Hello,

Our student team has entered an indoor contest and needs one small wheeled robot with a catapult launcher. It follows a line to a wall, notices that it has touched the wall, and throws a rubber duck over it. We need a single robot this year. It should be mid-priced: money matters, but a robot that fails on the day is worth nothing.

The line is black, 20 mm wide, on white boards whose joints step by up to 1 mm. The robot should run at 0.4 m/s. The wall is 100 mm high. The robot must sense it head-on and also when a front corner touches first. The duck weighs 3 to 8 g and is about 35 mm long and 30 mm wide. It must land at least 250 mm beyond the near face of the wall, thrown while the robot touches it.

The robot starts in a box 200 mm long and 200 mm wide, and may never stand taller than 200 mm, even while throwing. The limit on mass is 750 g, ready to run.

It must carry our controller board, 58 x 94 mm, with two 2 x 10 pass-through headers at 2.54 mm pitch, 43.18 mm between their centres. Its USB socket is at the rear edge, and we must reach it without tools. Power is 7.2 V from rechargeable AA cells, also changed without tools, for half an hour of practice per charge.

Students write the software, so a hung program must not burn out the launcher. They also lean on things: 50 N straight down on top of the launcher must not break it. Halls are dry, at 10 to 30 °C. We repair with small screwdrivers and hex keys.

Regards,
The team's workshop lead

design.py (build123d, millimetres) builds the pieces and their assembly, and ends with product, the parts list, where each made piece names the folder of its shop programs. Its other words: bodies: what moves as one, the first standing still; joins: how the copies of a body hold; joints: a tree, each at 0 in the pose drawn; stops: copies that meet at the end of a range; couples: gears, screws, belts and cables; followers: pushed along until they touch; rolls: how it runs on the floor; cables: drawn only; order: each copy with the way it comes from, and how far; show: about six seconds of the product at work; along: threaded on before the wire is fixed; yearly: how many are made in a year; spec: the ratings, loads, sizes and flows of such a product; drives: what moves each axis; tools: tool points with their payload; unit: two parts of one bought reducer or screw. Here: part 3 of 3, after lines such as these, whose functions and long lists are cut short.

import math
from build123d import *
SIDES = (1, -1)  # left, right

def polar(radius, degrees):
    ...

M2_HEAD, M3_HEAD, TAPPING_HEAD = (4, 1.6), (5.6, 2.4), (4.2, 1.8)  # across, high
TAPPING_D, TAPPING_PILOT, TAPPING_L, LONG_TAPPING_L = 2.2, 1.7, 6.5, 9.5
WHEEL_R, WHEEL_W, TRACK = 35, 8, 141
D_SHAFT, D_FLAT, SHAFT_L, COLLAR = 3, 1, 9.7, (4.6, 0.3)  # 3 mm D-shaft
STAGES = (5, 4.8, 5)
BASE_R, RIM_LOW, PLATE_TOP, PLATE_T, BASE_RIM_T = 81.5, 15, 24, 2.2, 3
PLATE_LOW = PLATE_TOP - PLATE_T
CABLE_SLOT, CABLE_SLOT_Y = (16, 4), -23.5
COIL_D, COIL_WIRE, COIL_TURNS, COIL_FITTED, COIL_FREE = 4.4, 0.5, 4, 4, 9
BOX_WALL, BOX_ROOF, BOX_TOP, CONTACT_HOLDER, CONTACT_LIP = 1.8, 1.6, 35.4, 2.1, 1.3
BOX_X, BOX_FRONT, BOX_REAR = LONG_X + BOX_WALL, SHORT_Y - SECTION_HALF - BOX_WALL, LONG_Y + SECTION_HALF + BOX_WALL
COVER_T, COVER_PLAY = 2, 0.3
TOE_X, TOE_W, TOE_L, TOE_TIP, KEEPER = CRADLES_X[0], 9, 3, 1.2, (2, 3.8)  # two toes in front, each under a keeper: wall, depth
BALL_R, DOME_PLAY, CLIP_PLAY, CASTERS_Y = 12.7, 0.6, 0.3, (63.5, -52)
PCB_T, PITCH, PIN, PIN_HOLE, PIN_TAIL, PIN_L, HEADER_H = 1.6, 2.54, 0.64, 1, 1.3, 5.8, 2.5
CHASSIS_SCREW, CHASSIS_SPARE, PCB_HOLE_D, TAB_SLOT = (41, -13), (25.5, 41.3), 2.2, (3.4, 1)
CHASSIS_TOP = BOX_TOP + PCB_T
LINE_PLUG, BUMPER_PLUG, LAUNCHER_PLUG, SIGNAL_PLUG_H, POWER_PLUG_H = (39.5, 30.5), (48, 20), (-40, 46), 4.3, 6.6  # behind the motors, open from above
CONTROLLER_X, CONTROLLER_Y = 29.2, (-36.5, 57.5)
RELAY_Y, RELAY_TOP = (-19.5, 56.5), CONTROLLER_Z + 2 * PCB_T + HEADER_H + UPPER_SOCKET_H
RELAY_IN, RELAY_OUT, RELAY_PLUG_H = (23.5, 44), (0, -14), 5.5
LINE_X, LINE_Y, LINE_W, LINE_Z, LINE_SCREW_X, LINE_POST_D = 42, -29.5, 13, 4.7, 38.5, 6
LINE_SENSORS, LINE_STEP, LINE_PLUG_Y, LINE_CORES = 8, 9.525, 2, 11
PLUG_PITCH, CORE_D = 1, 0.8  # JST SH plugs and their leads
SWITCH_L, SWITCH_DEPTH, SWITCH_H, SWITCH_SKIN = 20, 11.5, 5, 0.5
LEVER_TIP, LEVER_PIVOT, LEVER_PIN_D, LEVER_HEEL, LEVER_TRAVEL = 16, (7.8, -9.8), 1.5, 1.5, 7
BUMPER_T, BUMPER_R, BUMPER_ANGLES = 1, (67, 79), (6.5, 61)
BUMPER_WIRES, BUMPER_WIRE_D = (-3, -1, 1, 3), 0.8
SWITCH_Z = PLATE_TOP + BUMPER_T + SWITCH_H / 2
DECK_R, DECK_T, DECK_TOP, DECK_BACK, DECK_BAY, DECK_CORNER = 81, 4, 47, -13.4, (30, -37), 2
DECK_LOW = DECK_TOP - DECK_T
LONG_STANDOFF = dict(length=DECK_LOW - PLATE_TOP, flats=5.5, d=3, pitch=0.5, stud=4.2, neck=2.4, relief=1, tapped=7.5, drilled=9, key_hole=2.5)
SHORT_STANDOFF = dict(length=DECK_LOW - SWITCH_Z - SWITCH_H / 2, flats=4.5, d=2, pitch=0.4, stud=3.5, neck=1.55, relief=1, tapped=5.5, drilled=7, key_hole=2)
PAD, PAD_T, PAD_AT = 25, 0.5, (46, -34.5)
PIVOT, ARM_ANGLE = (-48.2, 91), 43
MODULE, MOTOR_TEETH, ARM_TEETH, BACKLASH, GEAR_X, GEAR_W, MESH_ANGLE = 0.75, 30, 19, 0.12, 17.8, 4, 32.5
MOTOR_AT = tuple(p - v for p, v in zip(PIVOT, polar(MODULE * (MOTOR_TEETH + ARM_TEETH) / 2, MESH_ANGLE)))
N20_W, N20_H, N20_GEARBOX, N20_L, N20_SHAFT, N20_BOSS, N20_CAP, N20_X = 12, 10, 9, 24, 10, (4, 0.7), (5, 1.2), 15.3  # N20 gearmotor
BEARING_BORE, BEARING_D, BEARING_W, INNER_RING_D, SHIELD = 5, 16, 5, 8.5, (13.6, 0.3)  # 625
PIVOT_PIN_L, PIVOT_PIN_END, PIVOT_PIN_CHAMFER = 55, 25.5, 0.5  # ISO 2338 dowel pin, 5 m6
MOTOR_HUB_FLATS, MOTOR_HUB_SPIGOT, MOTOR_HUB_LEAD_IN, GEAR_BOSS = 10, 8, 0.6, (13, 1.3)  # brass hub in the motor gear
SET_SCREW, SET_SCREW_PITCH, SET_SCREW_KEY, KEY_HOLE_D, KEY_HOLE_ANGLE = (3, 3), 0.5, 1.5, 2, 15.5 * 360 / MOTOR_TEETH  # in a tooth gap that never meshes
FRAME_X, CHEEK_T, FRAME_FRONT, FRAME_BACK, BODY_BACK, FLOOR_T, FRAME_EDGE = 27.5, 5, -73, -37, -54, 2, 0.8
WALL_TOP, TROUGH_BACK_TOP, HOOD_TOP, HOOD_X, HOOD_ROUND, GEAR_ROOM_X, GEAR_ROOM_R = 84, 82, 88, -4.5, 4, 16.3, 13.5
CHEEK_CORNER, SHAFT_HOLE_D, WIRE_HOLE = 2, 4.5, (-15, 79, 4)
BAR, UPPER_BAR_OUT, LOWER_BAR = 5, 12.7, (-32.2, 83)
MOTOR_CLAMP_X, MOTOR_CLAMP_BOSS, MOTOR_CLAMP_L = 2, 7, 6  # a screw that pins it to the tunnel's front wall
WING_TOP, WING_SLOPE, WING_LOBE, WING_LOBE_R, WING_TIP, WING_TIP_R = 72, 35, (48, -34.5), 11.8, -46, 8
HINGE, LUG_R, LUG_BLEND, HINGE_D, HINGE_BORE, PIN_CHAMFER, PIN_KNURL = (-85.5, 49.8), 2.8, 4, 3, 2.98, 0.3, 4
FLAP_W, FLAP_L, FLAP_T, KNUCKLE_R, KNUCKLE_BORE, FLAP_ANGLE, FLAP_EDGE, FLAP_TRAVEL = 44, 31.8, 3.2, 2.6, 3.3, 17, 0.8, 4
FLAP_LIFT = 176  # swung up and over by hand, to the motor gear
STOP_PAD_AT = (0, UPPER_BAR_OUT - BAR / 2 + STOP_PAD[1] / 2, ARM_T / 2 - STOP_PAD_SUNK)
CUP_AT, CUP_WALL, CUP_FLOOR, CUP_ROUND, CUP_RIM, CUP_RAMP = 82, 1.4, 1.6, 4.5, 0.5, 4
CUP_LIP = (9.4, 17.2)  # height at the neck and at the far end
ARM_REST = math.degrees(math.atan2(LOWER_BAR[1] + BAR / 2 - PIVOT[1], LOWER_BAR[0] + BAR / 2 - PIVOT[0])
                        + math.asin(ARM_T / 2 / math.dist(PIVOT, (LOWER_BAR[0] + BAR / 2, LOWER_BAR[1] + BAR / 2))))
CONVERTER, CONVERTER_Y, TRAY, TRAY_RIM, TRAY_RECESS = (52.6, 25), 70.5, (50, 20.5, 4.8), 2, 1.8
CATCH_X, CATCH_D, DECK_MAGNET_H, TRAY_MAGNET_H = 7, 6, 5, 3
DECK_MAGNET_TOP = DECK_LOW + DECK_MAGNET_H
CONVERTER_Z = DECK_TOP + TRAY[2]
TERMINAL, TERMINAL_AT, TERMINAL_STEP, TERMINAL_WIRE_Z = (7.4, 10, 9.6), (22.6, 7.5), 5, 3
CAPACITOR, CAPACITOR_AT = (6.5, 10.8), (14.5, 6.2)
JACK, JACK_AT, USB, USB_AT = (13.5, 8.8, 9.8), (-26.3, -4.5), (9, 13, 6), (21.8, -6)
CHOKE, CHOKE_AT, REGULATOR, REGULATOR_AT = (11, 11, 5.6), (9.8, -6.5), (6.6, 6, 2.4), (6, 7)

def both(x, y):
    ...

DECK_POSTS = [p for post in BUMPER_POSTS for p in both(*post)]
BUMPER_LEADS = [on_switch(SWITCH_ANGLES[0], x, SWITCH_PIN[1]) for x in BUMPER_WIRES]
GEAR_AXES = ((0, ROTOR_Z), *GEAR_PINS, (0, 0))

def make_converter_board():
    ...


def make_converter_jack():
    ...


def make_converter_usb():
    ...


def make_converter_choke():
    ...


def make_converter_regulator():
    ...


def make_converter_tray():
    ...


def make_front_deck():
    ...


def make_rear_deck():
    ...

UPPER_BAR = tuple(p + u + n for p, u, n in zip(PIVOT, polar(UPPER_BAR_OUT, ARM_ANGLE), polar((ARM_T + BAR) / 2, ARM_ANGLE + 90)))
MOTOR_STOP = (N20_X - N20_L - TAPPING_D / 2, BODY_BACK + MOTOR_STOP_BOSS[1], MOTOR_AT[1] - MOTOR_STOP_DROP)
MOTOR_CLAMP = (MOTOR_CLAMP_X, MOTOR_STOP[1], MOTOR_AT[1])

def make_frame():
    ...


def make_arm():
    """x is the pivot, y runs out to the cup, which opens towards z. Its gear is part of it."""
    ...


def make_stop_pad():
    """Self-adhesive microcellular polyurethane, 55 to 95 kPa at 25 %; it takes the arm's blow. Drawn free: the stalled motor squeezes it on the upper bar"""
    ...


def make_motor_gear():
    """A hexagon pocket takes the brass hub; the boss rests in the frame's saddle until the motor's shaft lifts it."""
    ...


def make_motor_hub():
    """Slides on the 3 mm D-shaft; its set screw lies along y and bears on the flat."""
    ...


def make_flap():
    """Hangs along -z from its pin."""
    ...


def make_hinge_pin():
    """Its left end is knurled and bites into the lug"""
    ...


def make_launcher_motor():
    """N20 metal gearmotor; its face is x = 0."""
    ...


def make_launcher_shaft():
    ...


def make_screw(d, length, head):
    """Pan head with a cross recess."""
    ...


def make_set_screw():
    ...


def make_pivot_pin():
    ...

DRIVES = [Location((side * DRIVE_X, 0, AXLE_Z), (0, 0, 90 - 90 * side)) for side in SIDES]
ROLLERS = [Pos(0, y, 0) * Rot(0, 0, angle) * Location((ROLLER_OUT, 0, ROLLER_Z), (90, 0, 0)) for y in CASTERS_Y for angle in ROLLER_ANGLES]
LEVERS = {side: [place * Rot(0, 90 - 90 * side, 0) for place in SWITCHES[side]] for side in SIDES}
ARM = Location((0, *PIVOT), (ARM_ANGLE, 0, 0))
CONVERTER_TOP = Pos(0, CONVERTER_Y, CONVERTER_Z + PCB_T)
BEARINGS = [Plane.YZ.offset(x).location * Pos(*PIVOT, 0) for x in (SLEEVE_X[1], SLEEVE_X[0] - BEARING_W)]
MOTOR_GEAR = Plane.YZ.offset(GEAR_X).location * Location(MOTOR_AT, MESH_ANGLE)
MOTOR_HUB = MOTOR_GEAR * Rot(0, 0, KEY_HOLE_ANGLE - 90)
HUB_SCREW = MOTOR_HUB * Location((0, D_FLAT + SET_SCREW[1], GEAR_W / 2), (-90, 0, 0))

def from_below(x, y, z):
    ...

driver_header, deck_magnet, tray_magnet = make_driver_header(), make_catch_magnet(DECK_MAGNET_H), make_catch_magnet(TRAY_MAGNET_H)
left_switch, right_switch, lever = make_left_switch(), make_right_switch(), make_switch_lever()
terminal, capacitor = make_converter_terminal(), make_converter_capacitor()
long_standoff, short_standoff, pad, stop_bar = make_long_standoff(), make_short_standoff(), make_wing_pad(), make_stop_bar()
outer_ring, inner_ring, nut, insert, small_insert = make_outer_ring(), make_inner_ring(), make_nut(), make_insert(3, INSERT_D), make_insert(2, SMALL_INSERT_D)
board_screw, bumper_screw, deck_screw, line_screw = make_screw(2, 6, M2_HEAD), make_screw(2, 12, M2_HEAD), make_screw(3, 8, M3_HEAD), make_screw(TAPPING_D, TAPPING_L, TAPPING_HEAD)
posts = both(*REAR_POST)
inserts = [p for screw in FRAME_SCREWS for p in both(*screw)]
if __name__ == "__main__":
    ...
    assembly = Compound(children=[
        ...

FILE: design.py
        *[place * lever for place in LEVERS[1]],  # Left lever
        *[place * lever for place in LEVERS[-1]],  # Right lever
        *[Location((*p, PLATE_TOP)) * long_standoff for p in posts],  # Long standoff
        *[Location((*p, SWITCH_Z + SWITCH_H / 2)) * short_standoff for p in DECK_POSTS],  # Short standoff
        Location((0, 0, DECK_LOW)) * make_front_deck(),  # Front deck-1
        Location((0, 0, DECK_LOW)) * make_rear_deck(),  # Rear deck-1
        *[Location((*p, DECK_LOW)) * deck_magnet for p in both(CATCH_X, CONVERTER_Y)],  # Deck magnet
        *[Location((*p, DECK_MAGNET_TOP)) * tray_magnet for p in both(CATCH_X, CONVERTER_Y)],  # Tray magnet
        Location((0, CONVERTER_Y, DECK_TOP)) * make_converter_tray(),  # Converter tray-1
        Location((0, CONVERTER_Y, CONVERTER_Z)) * make_converter_board(),  # Converter board-1
        *[CONVERTER_TOP * Location(p, 0 if p[0] > 0 else 180) * terminal for p in both(*TERMINAL_AT)],  # Converter terminal
        *[CONVERTER_TOP * Location(p) * capacitor for p in both(*CAPACITOR_AT)],  # Converter capacitor
        CONVERTER_TOP * Location(JACK_AT) * make_converter_jack(),  # Converter jack-1
        CONVERTER_TOP * Location(USB_AT) * make_converter_usb(),  # Converter USB-1
        CONVERTER_TOP * Location(CHOKE_AT) * make_converter_choke(),  # Converter choke-1
        CONVERTER_TOP * Location(REGULATOR_AT) * make_converter_regulator(),  # Converter regulator-1
        *[Location((*p, DECK_TOP)) * pad for p in both(*PAD_AT)],  # Wing pad
        Location() * make_frame(),  # Frame-1
        Location((N20_X, *MOTOR_AT)) * make_launcher_motor(),  # Launcher motor-1
        Location((N20_X, *MOTOR_AT), (MESH_ANGLE + KEY_HOLE_ANGLE - 90, 0, 0)) * make_launcher_shaft(),  # Launcher shaft-1
        MOTOR_GEAR * make_motor_gear(),  # Motor gear-1
        MOTOR_HUB * make_motor_hub(),  # Motor hub-1
        HUB_SCREW * make_set_screw(),  # Hub screw-1
        ARM * make_arm(),  # Arm-1
        ARM * Pos(STOP_PAD_AT) * make_stop_pad(),  # Stop pad-1
        Location((PIVOT_PIN_END, *PIVOT), (0, -90, 0)) * make_pivot_pin(),  # Pivot pin-1
        *[place * outer_ring for place in BEARINGS],  # Outer ring
        *[place * inner_ring for place in BEARINGS],  # Inner ring
        Location((0, *UPPER_BAR), (ARM_ANGLE, 0, 0)) * stop_bar,  # Stop bar-1
        Location((0, *LOWER_BAR)) * stop_bar,  # Stop bar-2
        Location((0, *HINGE), (-FLAP_ANGLE, 0, 0)) * make_flap(),  # Flap-1
        Location((-FRAME_X, *HINGE), (0, 90, 0)) * make_hinge_pin(),  # Hinge pin-1
        *[from_below(*p, DECK_TOP) * insert for p in inserts],  # Insert
        *[from_below(*p, DECK_LOW) * insert for p in posts],  # Deck insert
        *[from_below(*p, DECK_LOW) * small_insert for p in DECK_POSTS],  # Small insert
        Location(MOTOR_CLAMP, (-90, 0, 0)) * small_insert,  # Small insert-5
        Location((MOTOR_CLAMP_X, MOTOR_AT[0] + N20_W / 2 + MOTOR_CLAMP_L, MOTOR_AT[1]), (-90, 0, 0)) * make_screw(2, MOTOR_CLAMP_L, M2_HEAD),  # Clamp screw-1
        Location(MOTOR_STOP, (-90, 0, 0)) * make_screw(TAPPING_D, LONG_TAPPING_L, TAPPING_HEAD),  # Motor screw-1
        *[from_below(*p, DECK_LOW) * deck_screw for p in inserts],  # Deck screw
        *[from_below(*p, PLATE_LOW) * deck_screw for p in posts],  # Standoff screw
        *[Location((*p, CHASSIS_TOP)) * board_screw for p in both(*CHASSIS_SCREW)],  # Board screw
        *[from_below(*p, BOX_TOP - BOX_ROOF) * nut for p in both(*CHASSIS_SCREW)],  # Nut
        *[from_below(*p, PLATE_LOW) * bumper_screw for p in DECK_POSTS],  # Bumper screw
        *[from_below(*p, LINE_Z) * line_screw for p in both(LINE_SCREW_X, LINE_Y)],  # Line screw
    ])


# ---- The product
UP, DOWN, LEFT, RIGHT, BACK, FORWARD = [0, 0, 1], [0, 0, -1], [1, 0, 0], [-1, 0, 0], [0, 1, 0], [0, -1, 0]
HANDS = (("left", 1, 1), ("right", 2, -1))  # name, copy, side
DARK, RED, ORANGE = "#3d3d3f plastic", "#d0281c plastic", "#c47a0c plastic"
GEARMOTOR = "mini plastic gear motor with 120:1 gearbox, 4.5 V 1.25 A, offset 3 mm D-shaft, rear shaft"
N20 = "N20 micro metal gear motor 75:1, 6 V 1.6 A"
SWITCH = "snap-action lever switch 20 x 11.5, 1 A, {} pins"
CONTROLLER = "MSP432 LaunchPad controller board 3.3 V 48 MHz"
STEP_DOWN = "step-down converter module 5 V 5 A with screw terminals"
COIL = f"coil spring {COIL_FREE} free, {COIL_FITTED} fitted"
GEARBOX = ("Gearmotor rotor", "First gear", "Second gear", "Gearmotor output")
CONVERTER_COPIES = [f"Converter {part}" for part in ("jack-1", "USB-1", "choke-1", "regulator-1", "terminal-1", "terminal-2", "capacitor-1", "capacitor-2")]
COVER_TILT = 15  # the latches are then out of the plate, and the toes slide free


def made(name, material, finish, **more):
    return {name: {"folder": name.lower().replace(" ", "_"), "material": material, "finish": finish, **more}}

def bought(name, sold_as, material, finish, grams, **more):
    return {name: {"bought": sold_as, "material": material, "finish": finish, "grams": grams, **more}}


def copies(name, count):
    return [f"{name}-{k}" for k in range(1, count + 1)]


def pairs(first, second, how):
    """The same join on the left and on the right."""
    return [[f"{first}-{k}", f"{second}-{k}", how] for k in (1, 2)]


def put(names, way=None, travel=None, **more):
    step = {"put": [names] if isinstance(names, str) else names, **more}
    return {**step, "from": list(way), "travel": travel} if way else step


def group(name, *steps):
    return {"group": name, "steps": list(steps)}


def hinge(name, at, axis=LEFT, **more):
    return {"name": name, "type": "hinge", "on": "chassis", "moves": name, "at": list(at), "axis": list(axis), **more}


def thread(male, d, pitch, start, end):
    return {"male": male, "d": d, "pitch": pitch, "from": list(start), "to": list(end)}


def standoff_threads(length, d, pitch, stud, relief, tapped, **_):
    return [thread(True, d, pitch, (0, 0, length + relief), (0, 0, length + stud)), thread(False, d, pitch, (0, 0, 0), (0, 0, tapped))]


def cable(d, finish, *stations):
    return {"d": d, "finish": finish, "through": [["chassis", list(point), list(way)] for point, way in stations]}


def drive_steps(hand, k, side):
    out, inward = [side, 0, 0], [-side, 0, 0]
    return [
        put(f"Motor clip-{k}", UP, 30),
        group(f"{hand} drive", put(f"Encoder board-{k}"), put(f"Encoder header-{k}", out, 10),
              put([f"{part}-{k}" for part in ("Gearmotor case", *GEARBOX)], out, 40), put(f"Magnet disc-{k}", inward, 8)),
        put(f"@{hand} drive", UP, 45),
    ]


def bumper_steps(hand):
    board = f"{hand.capitalize()} bumper board-1"
    return [
        group(f"{hand} bumper", put(board), *(put([f"{hand.capitalize()} switch-{n}", f"{hand.capitalize()} lever-{n}"], UP, 8) for n in (1, 2, 3))),
        put(f"@{hand} bumper", UP, 20),
    ]


def launcher_leads(pole, finish):
    """One core of each of the launcher's three pairs; pole is 1 for plus and -1 for minus."""
    wire_z, terminal_y = CONVERTER_Z + PCB_T + TERMINAL_WIRE_Z, CONVERTER_Y + TERMINAL_AT[1] + pole * TERMINAL_STEP / 2
    plug_z, mouth, tab = RELAY_TOP - PCB_T - RELAY_PLUG_H / 2, TERMINAL_AT[0], N20_X - N20_L - 2
    return [
        cable(1.3, finish, ((LAUNCHER_PLUG[0] - pole, LAUNCHER_PLUG[1], CHASSIS_TOP + POWER_PLUG_H), UP), ((-37 - pole, 55, wire_z - 3), (0.1, 0.8, 0.5)),
              ((-33 - pole, terminal_y - 6, wire_z), BACK), ((-mouth, terminal_y, wire_z), LEFT)),
        cable(1.3, finish, ((mouth, terminal_y, wire_z), LEFT), ((34 + pole, terminal_y - 7, wire_z), FORWARD),
              ((34 + pole, RELAY_IN[1] + 6, plug_z), FORWARD), ((RELAY_IN[0] + 4.5, RELAY_IN[1] - pole, plug_z), RIGHT)),
        cable(1.3, finish, ((RELAY_OUT[0] + pole, RELAY_OUT[1] - 4.5, plug_z), FORWARD), ((-4 + pole, -30, 66), (-0.4, -0.3, 0.9)),
              ((-11 + pole, FRAME_BACK - 1, WING_TOP + 4), (-0.4, -0.9, 0.3)),
              ((WIRE_HOLE[0] + pole * 0.8, BODY_BACK + 2, WIRE_HOLE[1]), FORWARD), ((WIRE_HOLE[0] + pole * 0.8, BODY_BACK - 3, WIRE_HOLE[1]), FORWARD),
              ((tab, MOTOR_AT[0] - pole * (N20_W / 2 - 1.5), MOTOR_AT[1]), (0.7, -0.7, 0.2))),
    ]


def bumper_lead(side, core):
    """One core, from the plug on the chassis board, forward between the header and the encoder, to its hole in the bumper board."""
    across, (x, y) = (core - (len(BUMPER_WIRES) - 1) / 2) * PLUG_PITCH, BUMPER_LEADS[core]
    plug_y, lane, inward = BUMPER_PLUG[1] - across, CONTROLLER_X + across, (-side, 0, 0)
    return cable(CORE_D, "grey plastic" if core else "black plastic", ((side * BUMPER_PLUG[0], plug_y, CHASSIS_TOP + SIGNAL_PLUG_H), UP),
                 ((side * (BUMPER_PLUG[0] - 4), plug_y, 45), inward), ((side * 35, plug_y, 42), inward), ((side * lane, 14, 41), FORWARD),
                 ((side * lane, -16, 41), FORWARD), ((side * (14 + across), -44, 35), FORWARD), ((side * (15 + across), -60, 33), FORWARD),
                 ((side * x, y, PLATE_TOP + BUMPER_T), DOWN))


def line_lead(x):
    """One core of the lead that runs in under the controller, forward between its headers, and down through the base to the line board."""
    plug_y = LINE_PLUG[1] - x
    return cable(CORE_D, "grey plastic", ((LINE_PLUG[0], plug_y, CHASSIS_TOP + SIGNAL_PLUG_H), UP), ((LINE_PLUG[0] - 4, plug_y, 45), RIGHT),
                 ((12, plug_y, 45), RIGHT), ((x, LINE_PLUG[1] - 12, 45), FORWARD), ((x, -17, 45), FORWARD), ((x, CABLE_SLOT_Y, 38), DOWN),
                 ((x, CABLE_SLOT_Y, PLATE_LOW), DOWN), ((x, LINE_Y + LINE_PLUG_Y, LINE_Z + PCB_T + SIGNAL_PLUG_H), DOWN))


product = {
    "name": "Robot",
    "yearly": 1,  # a student team's one competition robot
    "pieces": {
        **made("Base", "PA12", RED), **made("Battery cover", "PA12", RED), **made("Motor clip", "PA12", RED), **made("Caster clip", "PA12", RED),
        **made("Wheel", "PA12", "white plastic"), **made("Roller", "acetal (POM)", "white plastic"),
        **made("Front deck", "ABS", ORANGE), **made("Rear deck", "ABS", ORANGE),
        **made("Long standoff", "free-cutting steel 11SMnPb30", "zinc steel", threads=standoff_threads(**LONG_STANDOFF)),
        **made("Short standoff", "free-cutting steel 11SMnPb30", "zinc steel", threads=standoff_threads(**SHORT_STANDOFF)),
        **made("Frame", "PLA", DARK), **made("Arm", "PA12", DARK), **made("Motor gear", "PA12", DARK),
        **made("Motor hub", "brass C360", "brass", threads=[thread(False, SET_SCREW[0], SET_SCREW_PITCH, (0, MOTOR_HUB_FLATS / 2, GEAR_W / 2), (0, D_FLAT, GEAR_W / 2))]),
        **made("Stop bar", "PA12", DARK), **made("Flap", "PLA", DARK), **made("Converter tray", "PLA", "#55575a plastic"),
        **made("Hinge pin", "stainless steel 303", "stainless steel"), **made("Wing pad", "foam", "white plastic"), **made("Stop pad", "foam", "black plastic"),
        **made("Chassis board", "FR4", RED), **made("Encoder board", "FR4", "black plastic"), **made("Line board", "FR4", RED),
        **made("Left bumper board", "FR4", RED), **made("Right bumper board", "FR4", RED), **made("Relay board", "FR4", "#2f3a18 plastic"),
        **made("Driver board", "FR4", "#1c3040 plastic"),
        **bought("Tyre", "silicone tyre for a 70 x 8 wheel", "silicone", "black rubber", 8),
        **bought("Ball", "1 inch acetal caster ball", "acetal (POM)", "white plastic", 12),
        "Cell": {"bought": "CELL AA", "grams": 27},  # NiMH, 1.2 V 2 Ah
        **bought("Double contact", f"AA battery contact, double, with boss and {COIL}", "spring steel", "nickel", 1.5, flexible=True),
        **bought("Flat contact", "AA battery contact, single, with boss and solder tab", "steel DC01", "nickel", 0.7),
        **bought("Spring contact", f"AA battery contact, single, with solder tab and {COIL}", "spring steel", "nickel", 0.7, flexible=True),
        **bought("Gearmotor case", GEARMOTOR, "ABS", "#b9babb plastic", 13), **bought("Gearmotor rotor", GEARMOTOR, "steel C45", "steel", 3),
        **bought("First gear", GEARMOTOR, "acetal (POM)", "white plastic", 0.4), **bought("Second gear", GEARMOTOR, "acetal (POM)", "white plastic", 0.6),
        **bought("Gearmotor output", GEARMOTOR, "steel C45", "steel", 2),
        **bought("Magnet disc", "six-pole magnetic encoder disc 9.5 x 1.9, bore 1.5", "ferrite", "black plastic", 0.5),
        **bought("Launcher motor", N20, "steel DC01", "nickel", 8.5), **bought("Launcher shaft", N20, "steel C45", "steel", 1),
        "Outer ring": {"bought": "BEARING 625"}, "Inner ring": {"bought": "BEARING 625"},
        **bought("Left switch", SWITCH.format("left-hand"), "PBT-GF30", "black plastic", 1.6),
        **bought("Right switch", SWITCH.format("right-hand"), "PBT-GF30", "black plastic", 1.6),
        **bought("Left lever", SWITCH.format("left-hand"), "PBT-GF30", "black plastic", 0.4),
        **bought("Right lever", SWITCH.format("right-hand"), "PBT-GF30", "black plastic", 0.4),
        **bought("Chassis header", "pin header 2 x 10, 2.54 pitch", "brass C260", "black plastic", 1.2),
        **bought("Relay socket", "surface-mount socket 2 x 10, 2.54 pitch", "brass C260", "black plastic", 1.4),
        **bought("Encoder socket", "socket 1 x 6, 2.54 pitch", "brass C260", "black plastic", 0.5),
        **bought("Driver socket", "socket 1 x 6, 2.54 pitch", "brass C260", "black plastic", 0.5),
        **bought("Driver header", "pin header 1 x 6, 2.54 pitch", "brass C260", "black plastic", 0.4),
        **bought("Encoder header", "right-angle pin header 1 x 6, 2.54 pitch", "brass C260", "black plastic", 0.4),
        **bought("Controller board", CONTROLLER, "FR4", "#8e1a12 plastic", 24), **bought("Controller header", CONTROLLER, "brass C260", "black plastic", 2.5),
        **bought("Converter board", STEP_DOWN, "FR4", "#14506e plastic", 5), **bought("Converter terminal", STEP_DOWN, "PA6", "#1450d8 plastic", 1.6),
        **bought("Converter capacitor", STEP_DOWN, "aluminium 1050-H14", "aluminium", 0.6), **bought("Converter jack", STEP_DOWN, "PBT-GF30", "black plastic", 1.3),
        **bought("Converter USB", STEP_DOWN, "steel DC01", "nickel", 1.4), **bought("Converter choke", STEP_DOWN, "ferrite", "#6c6c70 plastic", 3),
        **bought("Converter regulator", STEP_DOWN, "bakelite", "black plastic", 0.3),
        "Insert": {"bought": "INSERT M3x4"}, "Deck insert": {"bought": "INSERT M3x4"}, "Small insert": {"bought": "INSERT M2x4"}, "Nut": {"bought": "ISO4032 M2"},
        "Deck screw": {"bought": "ISO7045 M3x8"}, "Standoff screw": {"bought": "ISO7045 M3x8"},
        "Board screw": {"bought": "ISO7045 M2x6"}, "Bumper screw": {"bought": "ISO7045 M2x12"}, "Line screw": {"bought": "TAPPING 2.2x6.5"},
        "Motor screw": {"bought": "TAPPING 2.2x9.5"}, "Clamp screw": {"bought": "ISO7045 M2x6"}, "Hub screw": {"bought": "ISO4026 M3x3"},
        "Pivot pin": {"bought": "ISO2338 5x55"}, "Deck magnet": {"bought": "MAGNET 6x5"}, "Tray magnet": {"bought": "MAGNET 6x3"},
    },
    "bodies": {
        "chassis": ["Base-1"],
        "arm": ["Arm-1", "Stop pad-1", "Pivot pin-1", *copies("Inner ring", 2)],
        "motor gear": ["Launcher shaft-1", "Motor gear-1", "Motor hub-1", "Hub screw-1"],
        "flap": ["Flap-1"],
        **{f"{hand} wheel": [f"Gearmotor output-{k}", f"Wheel-{k}", f"Tyre-{k}"] for hand, k, _ in HANDS},
        **{f"{hand} rotor": [f"Gearmotor rotor-{k}", f"Magnet disc-{k}"] for hand, k, _ in HANDS},
        **{f"{hand} {gear.lower()}": [f"{gear}-{k}"] for hand, k, _ in HANDS for gear in GEARBOX[1:3]},
        **{f"{hand} lever {n}": [f"{hand.capitalize()} lever-{n}"] for hand, *_ in HANDS for n in (1, 2, 3)},
        "rear ball": ["Ball-1"], "front ball": ["Ball-2"],
        **{f"roller {k}": [f"Roller-{k}"] for k in range(1, len(ROLLERS) + 1)},
    },
    "joins": [
        *[[name, "Chassis board-1", "solder"] for kind in ("Flat contact", "Spring contact", "Chassis header", "Encoder socket") for name in copies(kind, 2)],
        *[[name, "Relay board-1", "solder"] for name in copies("Relay socket", 2) + copies("Driver socket", 2)],
        *[[name, "Driver board-1", "solder"] for name in copies("Driver header", 2)],
        *[[name, "Controller board-1", "solder"] for name in copies("Controller header", 2)],
        *[[name, "Converter board-1", "solder"] for name in CONVERTER_COPIES],
        *[[name, f"{hand} bumper board-1", "solder"] for hand in ("Left", "Right") for name in copies(f"{hand} switch", 3)],
        *pairs("Encoder board", "Gearmotor case", "solder"), *pairs("Encoder header", "Encoder board", "solder"),
        *[[name, "Base-1", "snap"] for name in ("Battery cover-1", *copies("Motor clip", 2), *copies("Caster clip", 2))],
        *[[name, "Base-1", "snap"] for kind in ("Double", "Flat", "Spring") for name in copies(f"{kind} contact", 2)],
        *[[name, "Frame-1", "snap"] for name in copies("Stop bar", 2)],
        *pairs("Gearmotor case", "Motor clip", "snap"),
        *pairs("Magnet disc", "Gearmotor rotor", "press"), *pairs("Wheel", "Gearmotor output", "press"),
        *[[name, "Frame-1", "press"] for name in (*copies("Outer ring", 2), "Hinge pin-1")],
        *[["Pivot pin-1", name, "press"] for name in ("Arm-1", *copies("Inner ring", 2))],
        # Epoxy; the hub's hexagon carries the torque
        ["Motor hub-1", "Motor gear-1", "glue"],
        *[[name, host, "glue"] for kind, host in (("Deck magnet", "Rear deck-1"), ("Tray magnet", "Converter tray-1")) for name in copies(kind, 2)],
        *pairs("Tray magnet", "Deck magnet", "magnet"),
        # The tyres hold by their stretch
        *pairs("Tyre", "Wheel", "press"),
        # Pins plugged into sprung sockets
        *pairs("Encoder header", "Encoder socket", "press"), *pairs("Controller header", "Chassis header", "press"), *pairs("Relay socket", "Controller header", "press"),
        *pairs("Driver header", "Driver socket", "press"),
        # Knurled inserts, melted into their holes
        *[[name, host, "press"] for host, names in (
            ("Frame-1", [*copies("Insert", 4), "Small insert-5"]),
            ("Front deck-1", copies("Small insert", 4)), ("Rear deck-1", copies("Deck insert", 2))) for name in names],
        # Double-sided tape
        ["Converter board-1", "Converter tray-1", "glue"], ["Stop pad-1", "Arm-1", "glue"],
        *[[name, other, "glue"] for name in copies("Wing pad", 2) for other in ("Frame-1", "Front deck-1")],
    ],
    "joints": [
        hinge("arm", (0, *PIVOT), range=[round(ARM_REST - ARM_ANGLE, 1), 0]),
        hinge("motor gear", (GEAR_X, *MOTOR_AT)),
        # The wall pushes flap and levers in; the switches' own springs push them back
        hinge("flap", (0, *HINGE), range=[-FLAP_LIFT, FLAP_TRAVEL], holds_by="load"),
        *[hinge(f"{hand} {part}", (drive * Pos(0, *at)).position) for (hand, *_), drive in zip(HANDS, DRIVES)
          for part, at in zip(("rotor", "first gear", "second gear", "wheel"), GEAR_AXES)],
        *[hinge(f"{hand} lever {n}", (place * Pos(*LEVER_PIVOT)).position, [0, 0, -side], range=[0, LEVER_TRAVEL], holds_by="load")
          for hand, _, side in HANDS for n, place in enumerate(LEVERS[side], 1)],
        *[{**hinge(name, (0, y, BALL_R), UP), "type": "ball"} for name, y in zip(("rear ball", "front ball"), CASTERS_Y)],
        *[hinge(f"roller {k}", place.position, place.z_axis.direction) for k, place in enumerate(ROLLERS, 1)],
    ],
    "stops": [
        {"joint": "arm", "at": 0, "between": ["Stop pad-1", "Stop bar-1"]},
        {"joint": "arm", "at": round(ARM_REST - ARM_ANGLE, 1), "between": ["Arm-1", "Stop bar-2"]},
        {"joint": "flap", "at": FLAP_TRAVEL, "between": ["Flap-1", "Base-1"]},
    ],
    "couples": [
        {"follows": "motor gear", "drive": "arm", "ratio": -ARM_TEETH / MOTOR_TEETH, "between": ["Motor gear-1", "Arm-1"]},
        *[{"follows": f"{hand} {fast}", "drive": f"{hand} {slow}", "ratio": -STAGES[n], "between": [f"{GEARBOX[n]}-{k}", f"{GEARBOX[n + 1]}-{k}"], "unit": True}
          for hand, k, _ in HANDS for n, fast, slow in ((2, "second gear", "wheel"), (1, "first gear", "second gear"), (0, "rotor", "first gear"))],
    ],
    "followers": [{"joint": f"{hand} lever 1", "between": [f"{hand.capitalize()} lever-1", "Flap-1"], "toward": -1} for hand, *_ in HANDS],
    # Wheels: 150 rpm free at 4.5 V; a clutch slips at 0.18 N m. Rated is a quarter of peak.
    # Arm: 0.093 N m stalled and 340 rpm free on 5 V through the bridge, geared up 30:19 at 90 %
    # The bridge throws the arm until its pad stops it on the upper bar, and lowers it at a quarter of the voltage; the current tells when it lies on a bar.
    "drives": [
        *[{"joint": f"{hand} wheel", "by": [f"Gearmotor case-{k}", f"Gearmotor output-{k}"], "rated": 0.045, "peak": 0.18, "speed": 900} for hand, k, _ in HANDS],
        {"joint": "arm", "by": ["Launcher motor-1", "Launcher shaft-1"], "rated": 0.015, "peak": 0.053, "speed": 3200},
    ],
    "tools": [{"on": "Arm-1", "at": list((ARM * Pos(0, CUP_AT, CUP_LIP[0])).position), "payload_kg": 0.008}],
    "rolls": {"along": FORWARD, "wheels": [[f"{hand} wheel", f"Tyre-{k}"] for hand, k, _ in HANDS] + [["rear ball.tilt", "Ball-1"], ["front ball.tilt", "Ball-2"]]},
    # Rails
    #   VBAT 7.2 V, six NiMH cells in series, through the contacts' tabs to the chassis board's 5 A fuse.
    #   VSW 7.2 V behind the reverse and power transistors; the slide switch cuts it, and with it every drive.
    #   5 V 2 A from the chassis board's step-down regulator: the controller's pin 21 and the linear regulator.
    #   3.3 V 0.25 A from that: the controller's pin 1, the drivers' logic, the Hall sensors and the line sensors.
    #     The controller's own 5V and 3V3 jumpers are pulled, so that its USB socket feeds only its debugger.
    #   Launcher 5 V 5 A from the converter module, which takes VSW through the first 24 AWG pair.
    # Loads and inputs
    #   Wheel motors, 1.25 A stalled at 4.5 V and 1.8 A on this rail: a DRV8838 each, through the encoder's socket and board to the motor's tabs.
    #   Encoders: two Hall channels each, through the same socket to the controller.
    #   Launcher motor, 1.2 A stalled: second pair to the relay board, both poles of its 2 A relay, the driver board's DRV8833 (limit 2 A), third pair to the motor.
    #     The relay drops by itself after 0.4 to 0.8 s, whatever the controller does; the bridge's shunt goes to an analogue input.
    #   Six bumper switches: two four-core leads. Eight line sensors: the eleven-core ribbon.
    "cables": [
        *launcher_leads(1, "red plastic"), *launcher_leads(-1, "black plastic"),
        *[bumper_lead(side, core) for side in SIDES for core in range(len(BUMPER_WIRES))],
        *[line_lead((core - (LINE_CORES - 1) / 2) * PLUG_PITCH) for core in range(LINE_CORES)],
    ],
    # Machine screws and studs take a thread locker that is safe on plastics, and 0.4 N m (M3) or 0.12 N m (M2); the motor's clamp screw 0.04 N m.
    # The sensor leads are laid and plugged in before the controller goes on, the launcher's leads after the converter; their sockets stay open to a finger.
    "order": [
        put("Base-1"),
        put(copies("Double contact", 2), DOWN, 25), put(copies("Flat contact", 2) + copies("Spring contact", 2), UP, 20),
        group("chassis board", put("Chassis board-1"), put(copies("Chassis header", 2) + copies("Encoder socket", 2), UP, 8)),
        put(copies("Nut", 2), DOWN, 25), put("@chassis board", UP, 15), put(copies("Board screw", 2), UP, 10),
        put(copies("Roller", 6), DOWN, 20), put(copies("Ball", 2), DOWN, 20), put(copies("Caster clip", 2), DOWN, 30),
        put("Line board-1", DOWN, 10), put(copies("Line screw", 2), DOWN, 10),
        *[step for hand in HANDS for step in drive_steps(*hand)],
        *[step for hand, *_ in HANDS for step in bumper_steps(hand)],
        put(["Controller board-1", *copies("Controller header", 2)], UP, 30),
        group("rear deck", put("Rear deck-1"), put(copies("Deck magnet", 2), UP, 8), put(copies("Deck insert", 2), DOWN, 8), put(copies("Long standoff", 2), DOWN, 8)),
        put("@rear deck", UP, 45), put(copies("Standoff screw", 2), DOWN, 20),
        group("relay board", put("Relay board-1"), put(copies("Relay socket", 2), DOWN, 5), put(copies("Driver socket", 2), UP, 5)),
        put("@relay board", UP, 15),
        group("driver board", put("Driver board-1"), put(copies("Driver header", 2), DOWN, 5)),
        put("@driver board", UP, 10),
        group("front deck", put("Front deck-1"), put(copies("Small insert", 4), DOWN, 8)),
        group("motor gear", put("Motor hub-1"), put("Hub screw-1", HUB_SCREW.z_axis.direction, 6), put("Motor gear-1", RIGHT, 8)),
        group("launcher", put("Frame-1"), put(copies("Insert", 4), DOWN, 8), put("Small insert-5", BACK, 8),
              put(["Outer ring-2", "Inner ring-2"], path=[[2 * BEARING_W, 0, 0], [0, 0, 30]]),
              put("@motor gear", UP, 45), put(["Launcher motor-1", "Launcher shaft-1"], RIGHT, 60), put(["Motor screw-1", "Clamp screw-1"], BACK, 12),
              put("Arm-1", path=[[0, *polar(4, MESH_ANGLE)], [0, 0, 30]]), put("Pivot pin-1", LEFT, 60), put(["Outer ring-1", "Inner ring-1"], LEFT, 10),
              put("Stop pad-1", ARM.z_axis.direction, 10), put(copies("Stop bar", 2), LEFT, 60), put("Flap-1", FORWARD, 15), put("Hinge pin-1", LEFT, 60),
              put(copies("Wing pad", 2), DOWN, 5), put("@front deck", path=[[0, 0, -1], [0, 30, 0]]), put(copies("Deck screw", 4), DOWN, 12),
              put(copies("Short standoff", 4), DOWN, 8)),
        put("@launcher", UP, 60), put(copies("Bumper screw", 4), DOWN, 25),
        *[step for hand, k, side in HANDS for step in (
            group(f"{hand} wheel", put(f"Wheel-{k}"), put(f"Tyre-{k}", [side, 0, 0], 12)), put(f"@{hand} wheel", [side, 0, 0], 15))],
        *[put(name, DOWN, 25) for name in copies("Cell", 6)],
        put("Battery cover-1", turn={"at": [0, BOX_FRONT - COVER_PLAY, RIM_LOW], "axis": LEFT, "angle": -COVER_TILT},
            path=[[0, *polar(TOE_L + 1, -COVER_TILT)], [0, 0, -25]]),
        group("converter", put("Converter tray-1"), put(copies("Tray magnet", 2), DOWN, 8), put(["Converter board-1", *CONVERTER_COPIES], UP, 8)),
        put("@converter", UP, 20),
    ],
    "show": [
        {"move": {"arm": round(ARM_REST - ARM_ANGLE, 1)}, "seconds": 1},
        {"move": {"roll": 250}, "seconds": 2},
        {"move": {"flap": FLAP_TRAVEL}, "seconds": 0.4},
        {"move": {"arm": 0}, "seconds": 0.3},
        {"move": {"flap": 0}, "seconds": 0.4},
        {"move": {"roll": 0}, "seconds": 2},
    ],
    # Loads: the blow of the arm on its upper bar, and a hand that presses on the launcher.
    "spec": {"grams": 600, "size": [TRACK + WHEEL_W, None, None], "volts": 7.2,
             "loads": [{"joint": "arm", "newton_metres": 0.6}, {"on": "Frame-1", "newtons": 50, "way": DOWN, "at": [0, MOTOR_AT[0], HOOD_TOP]}]},
}
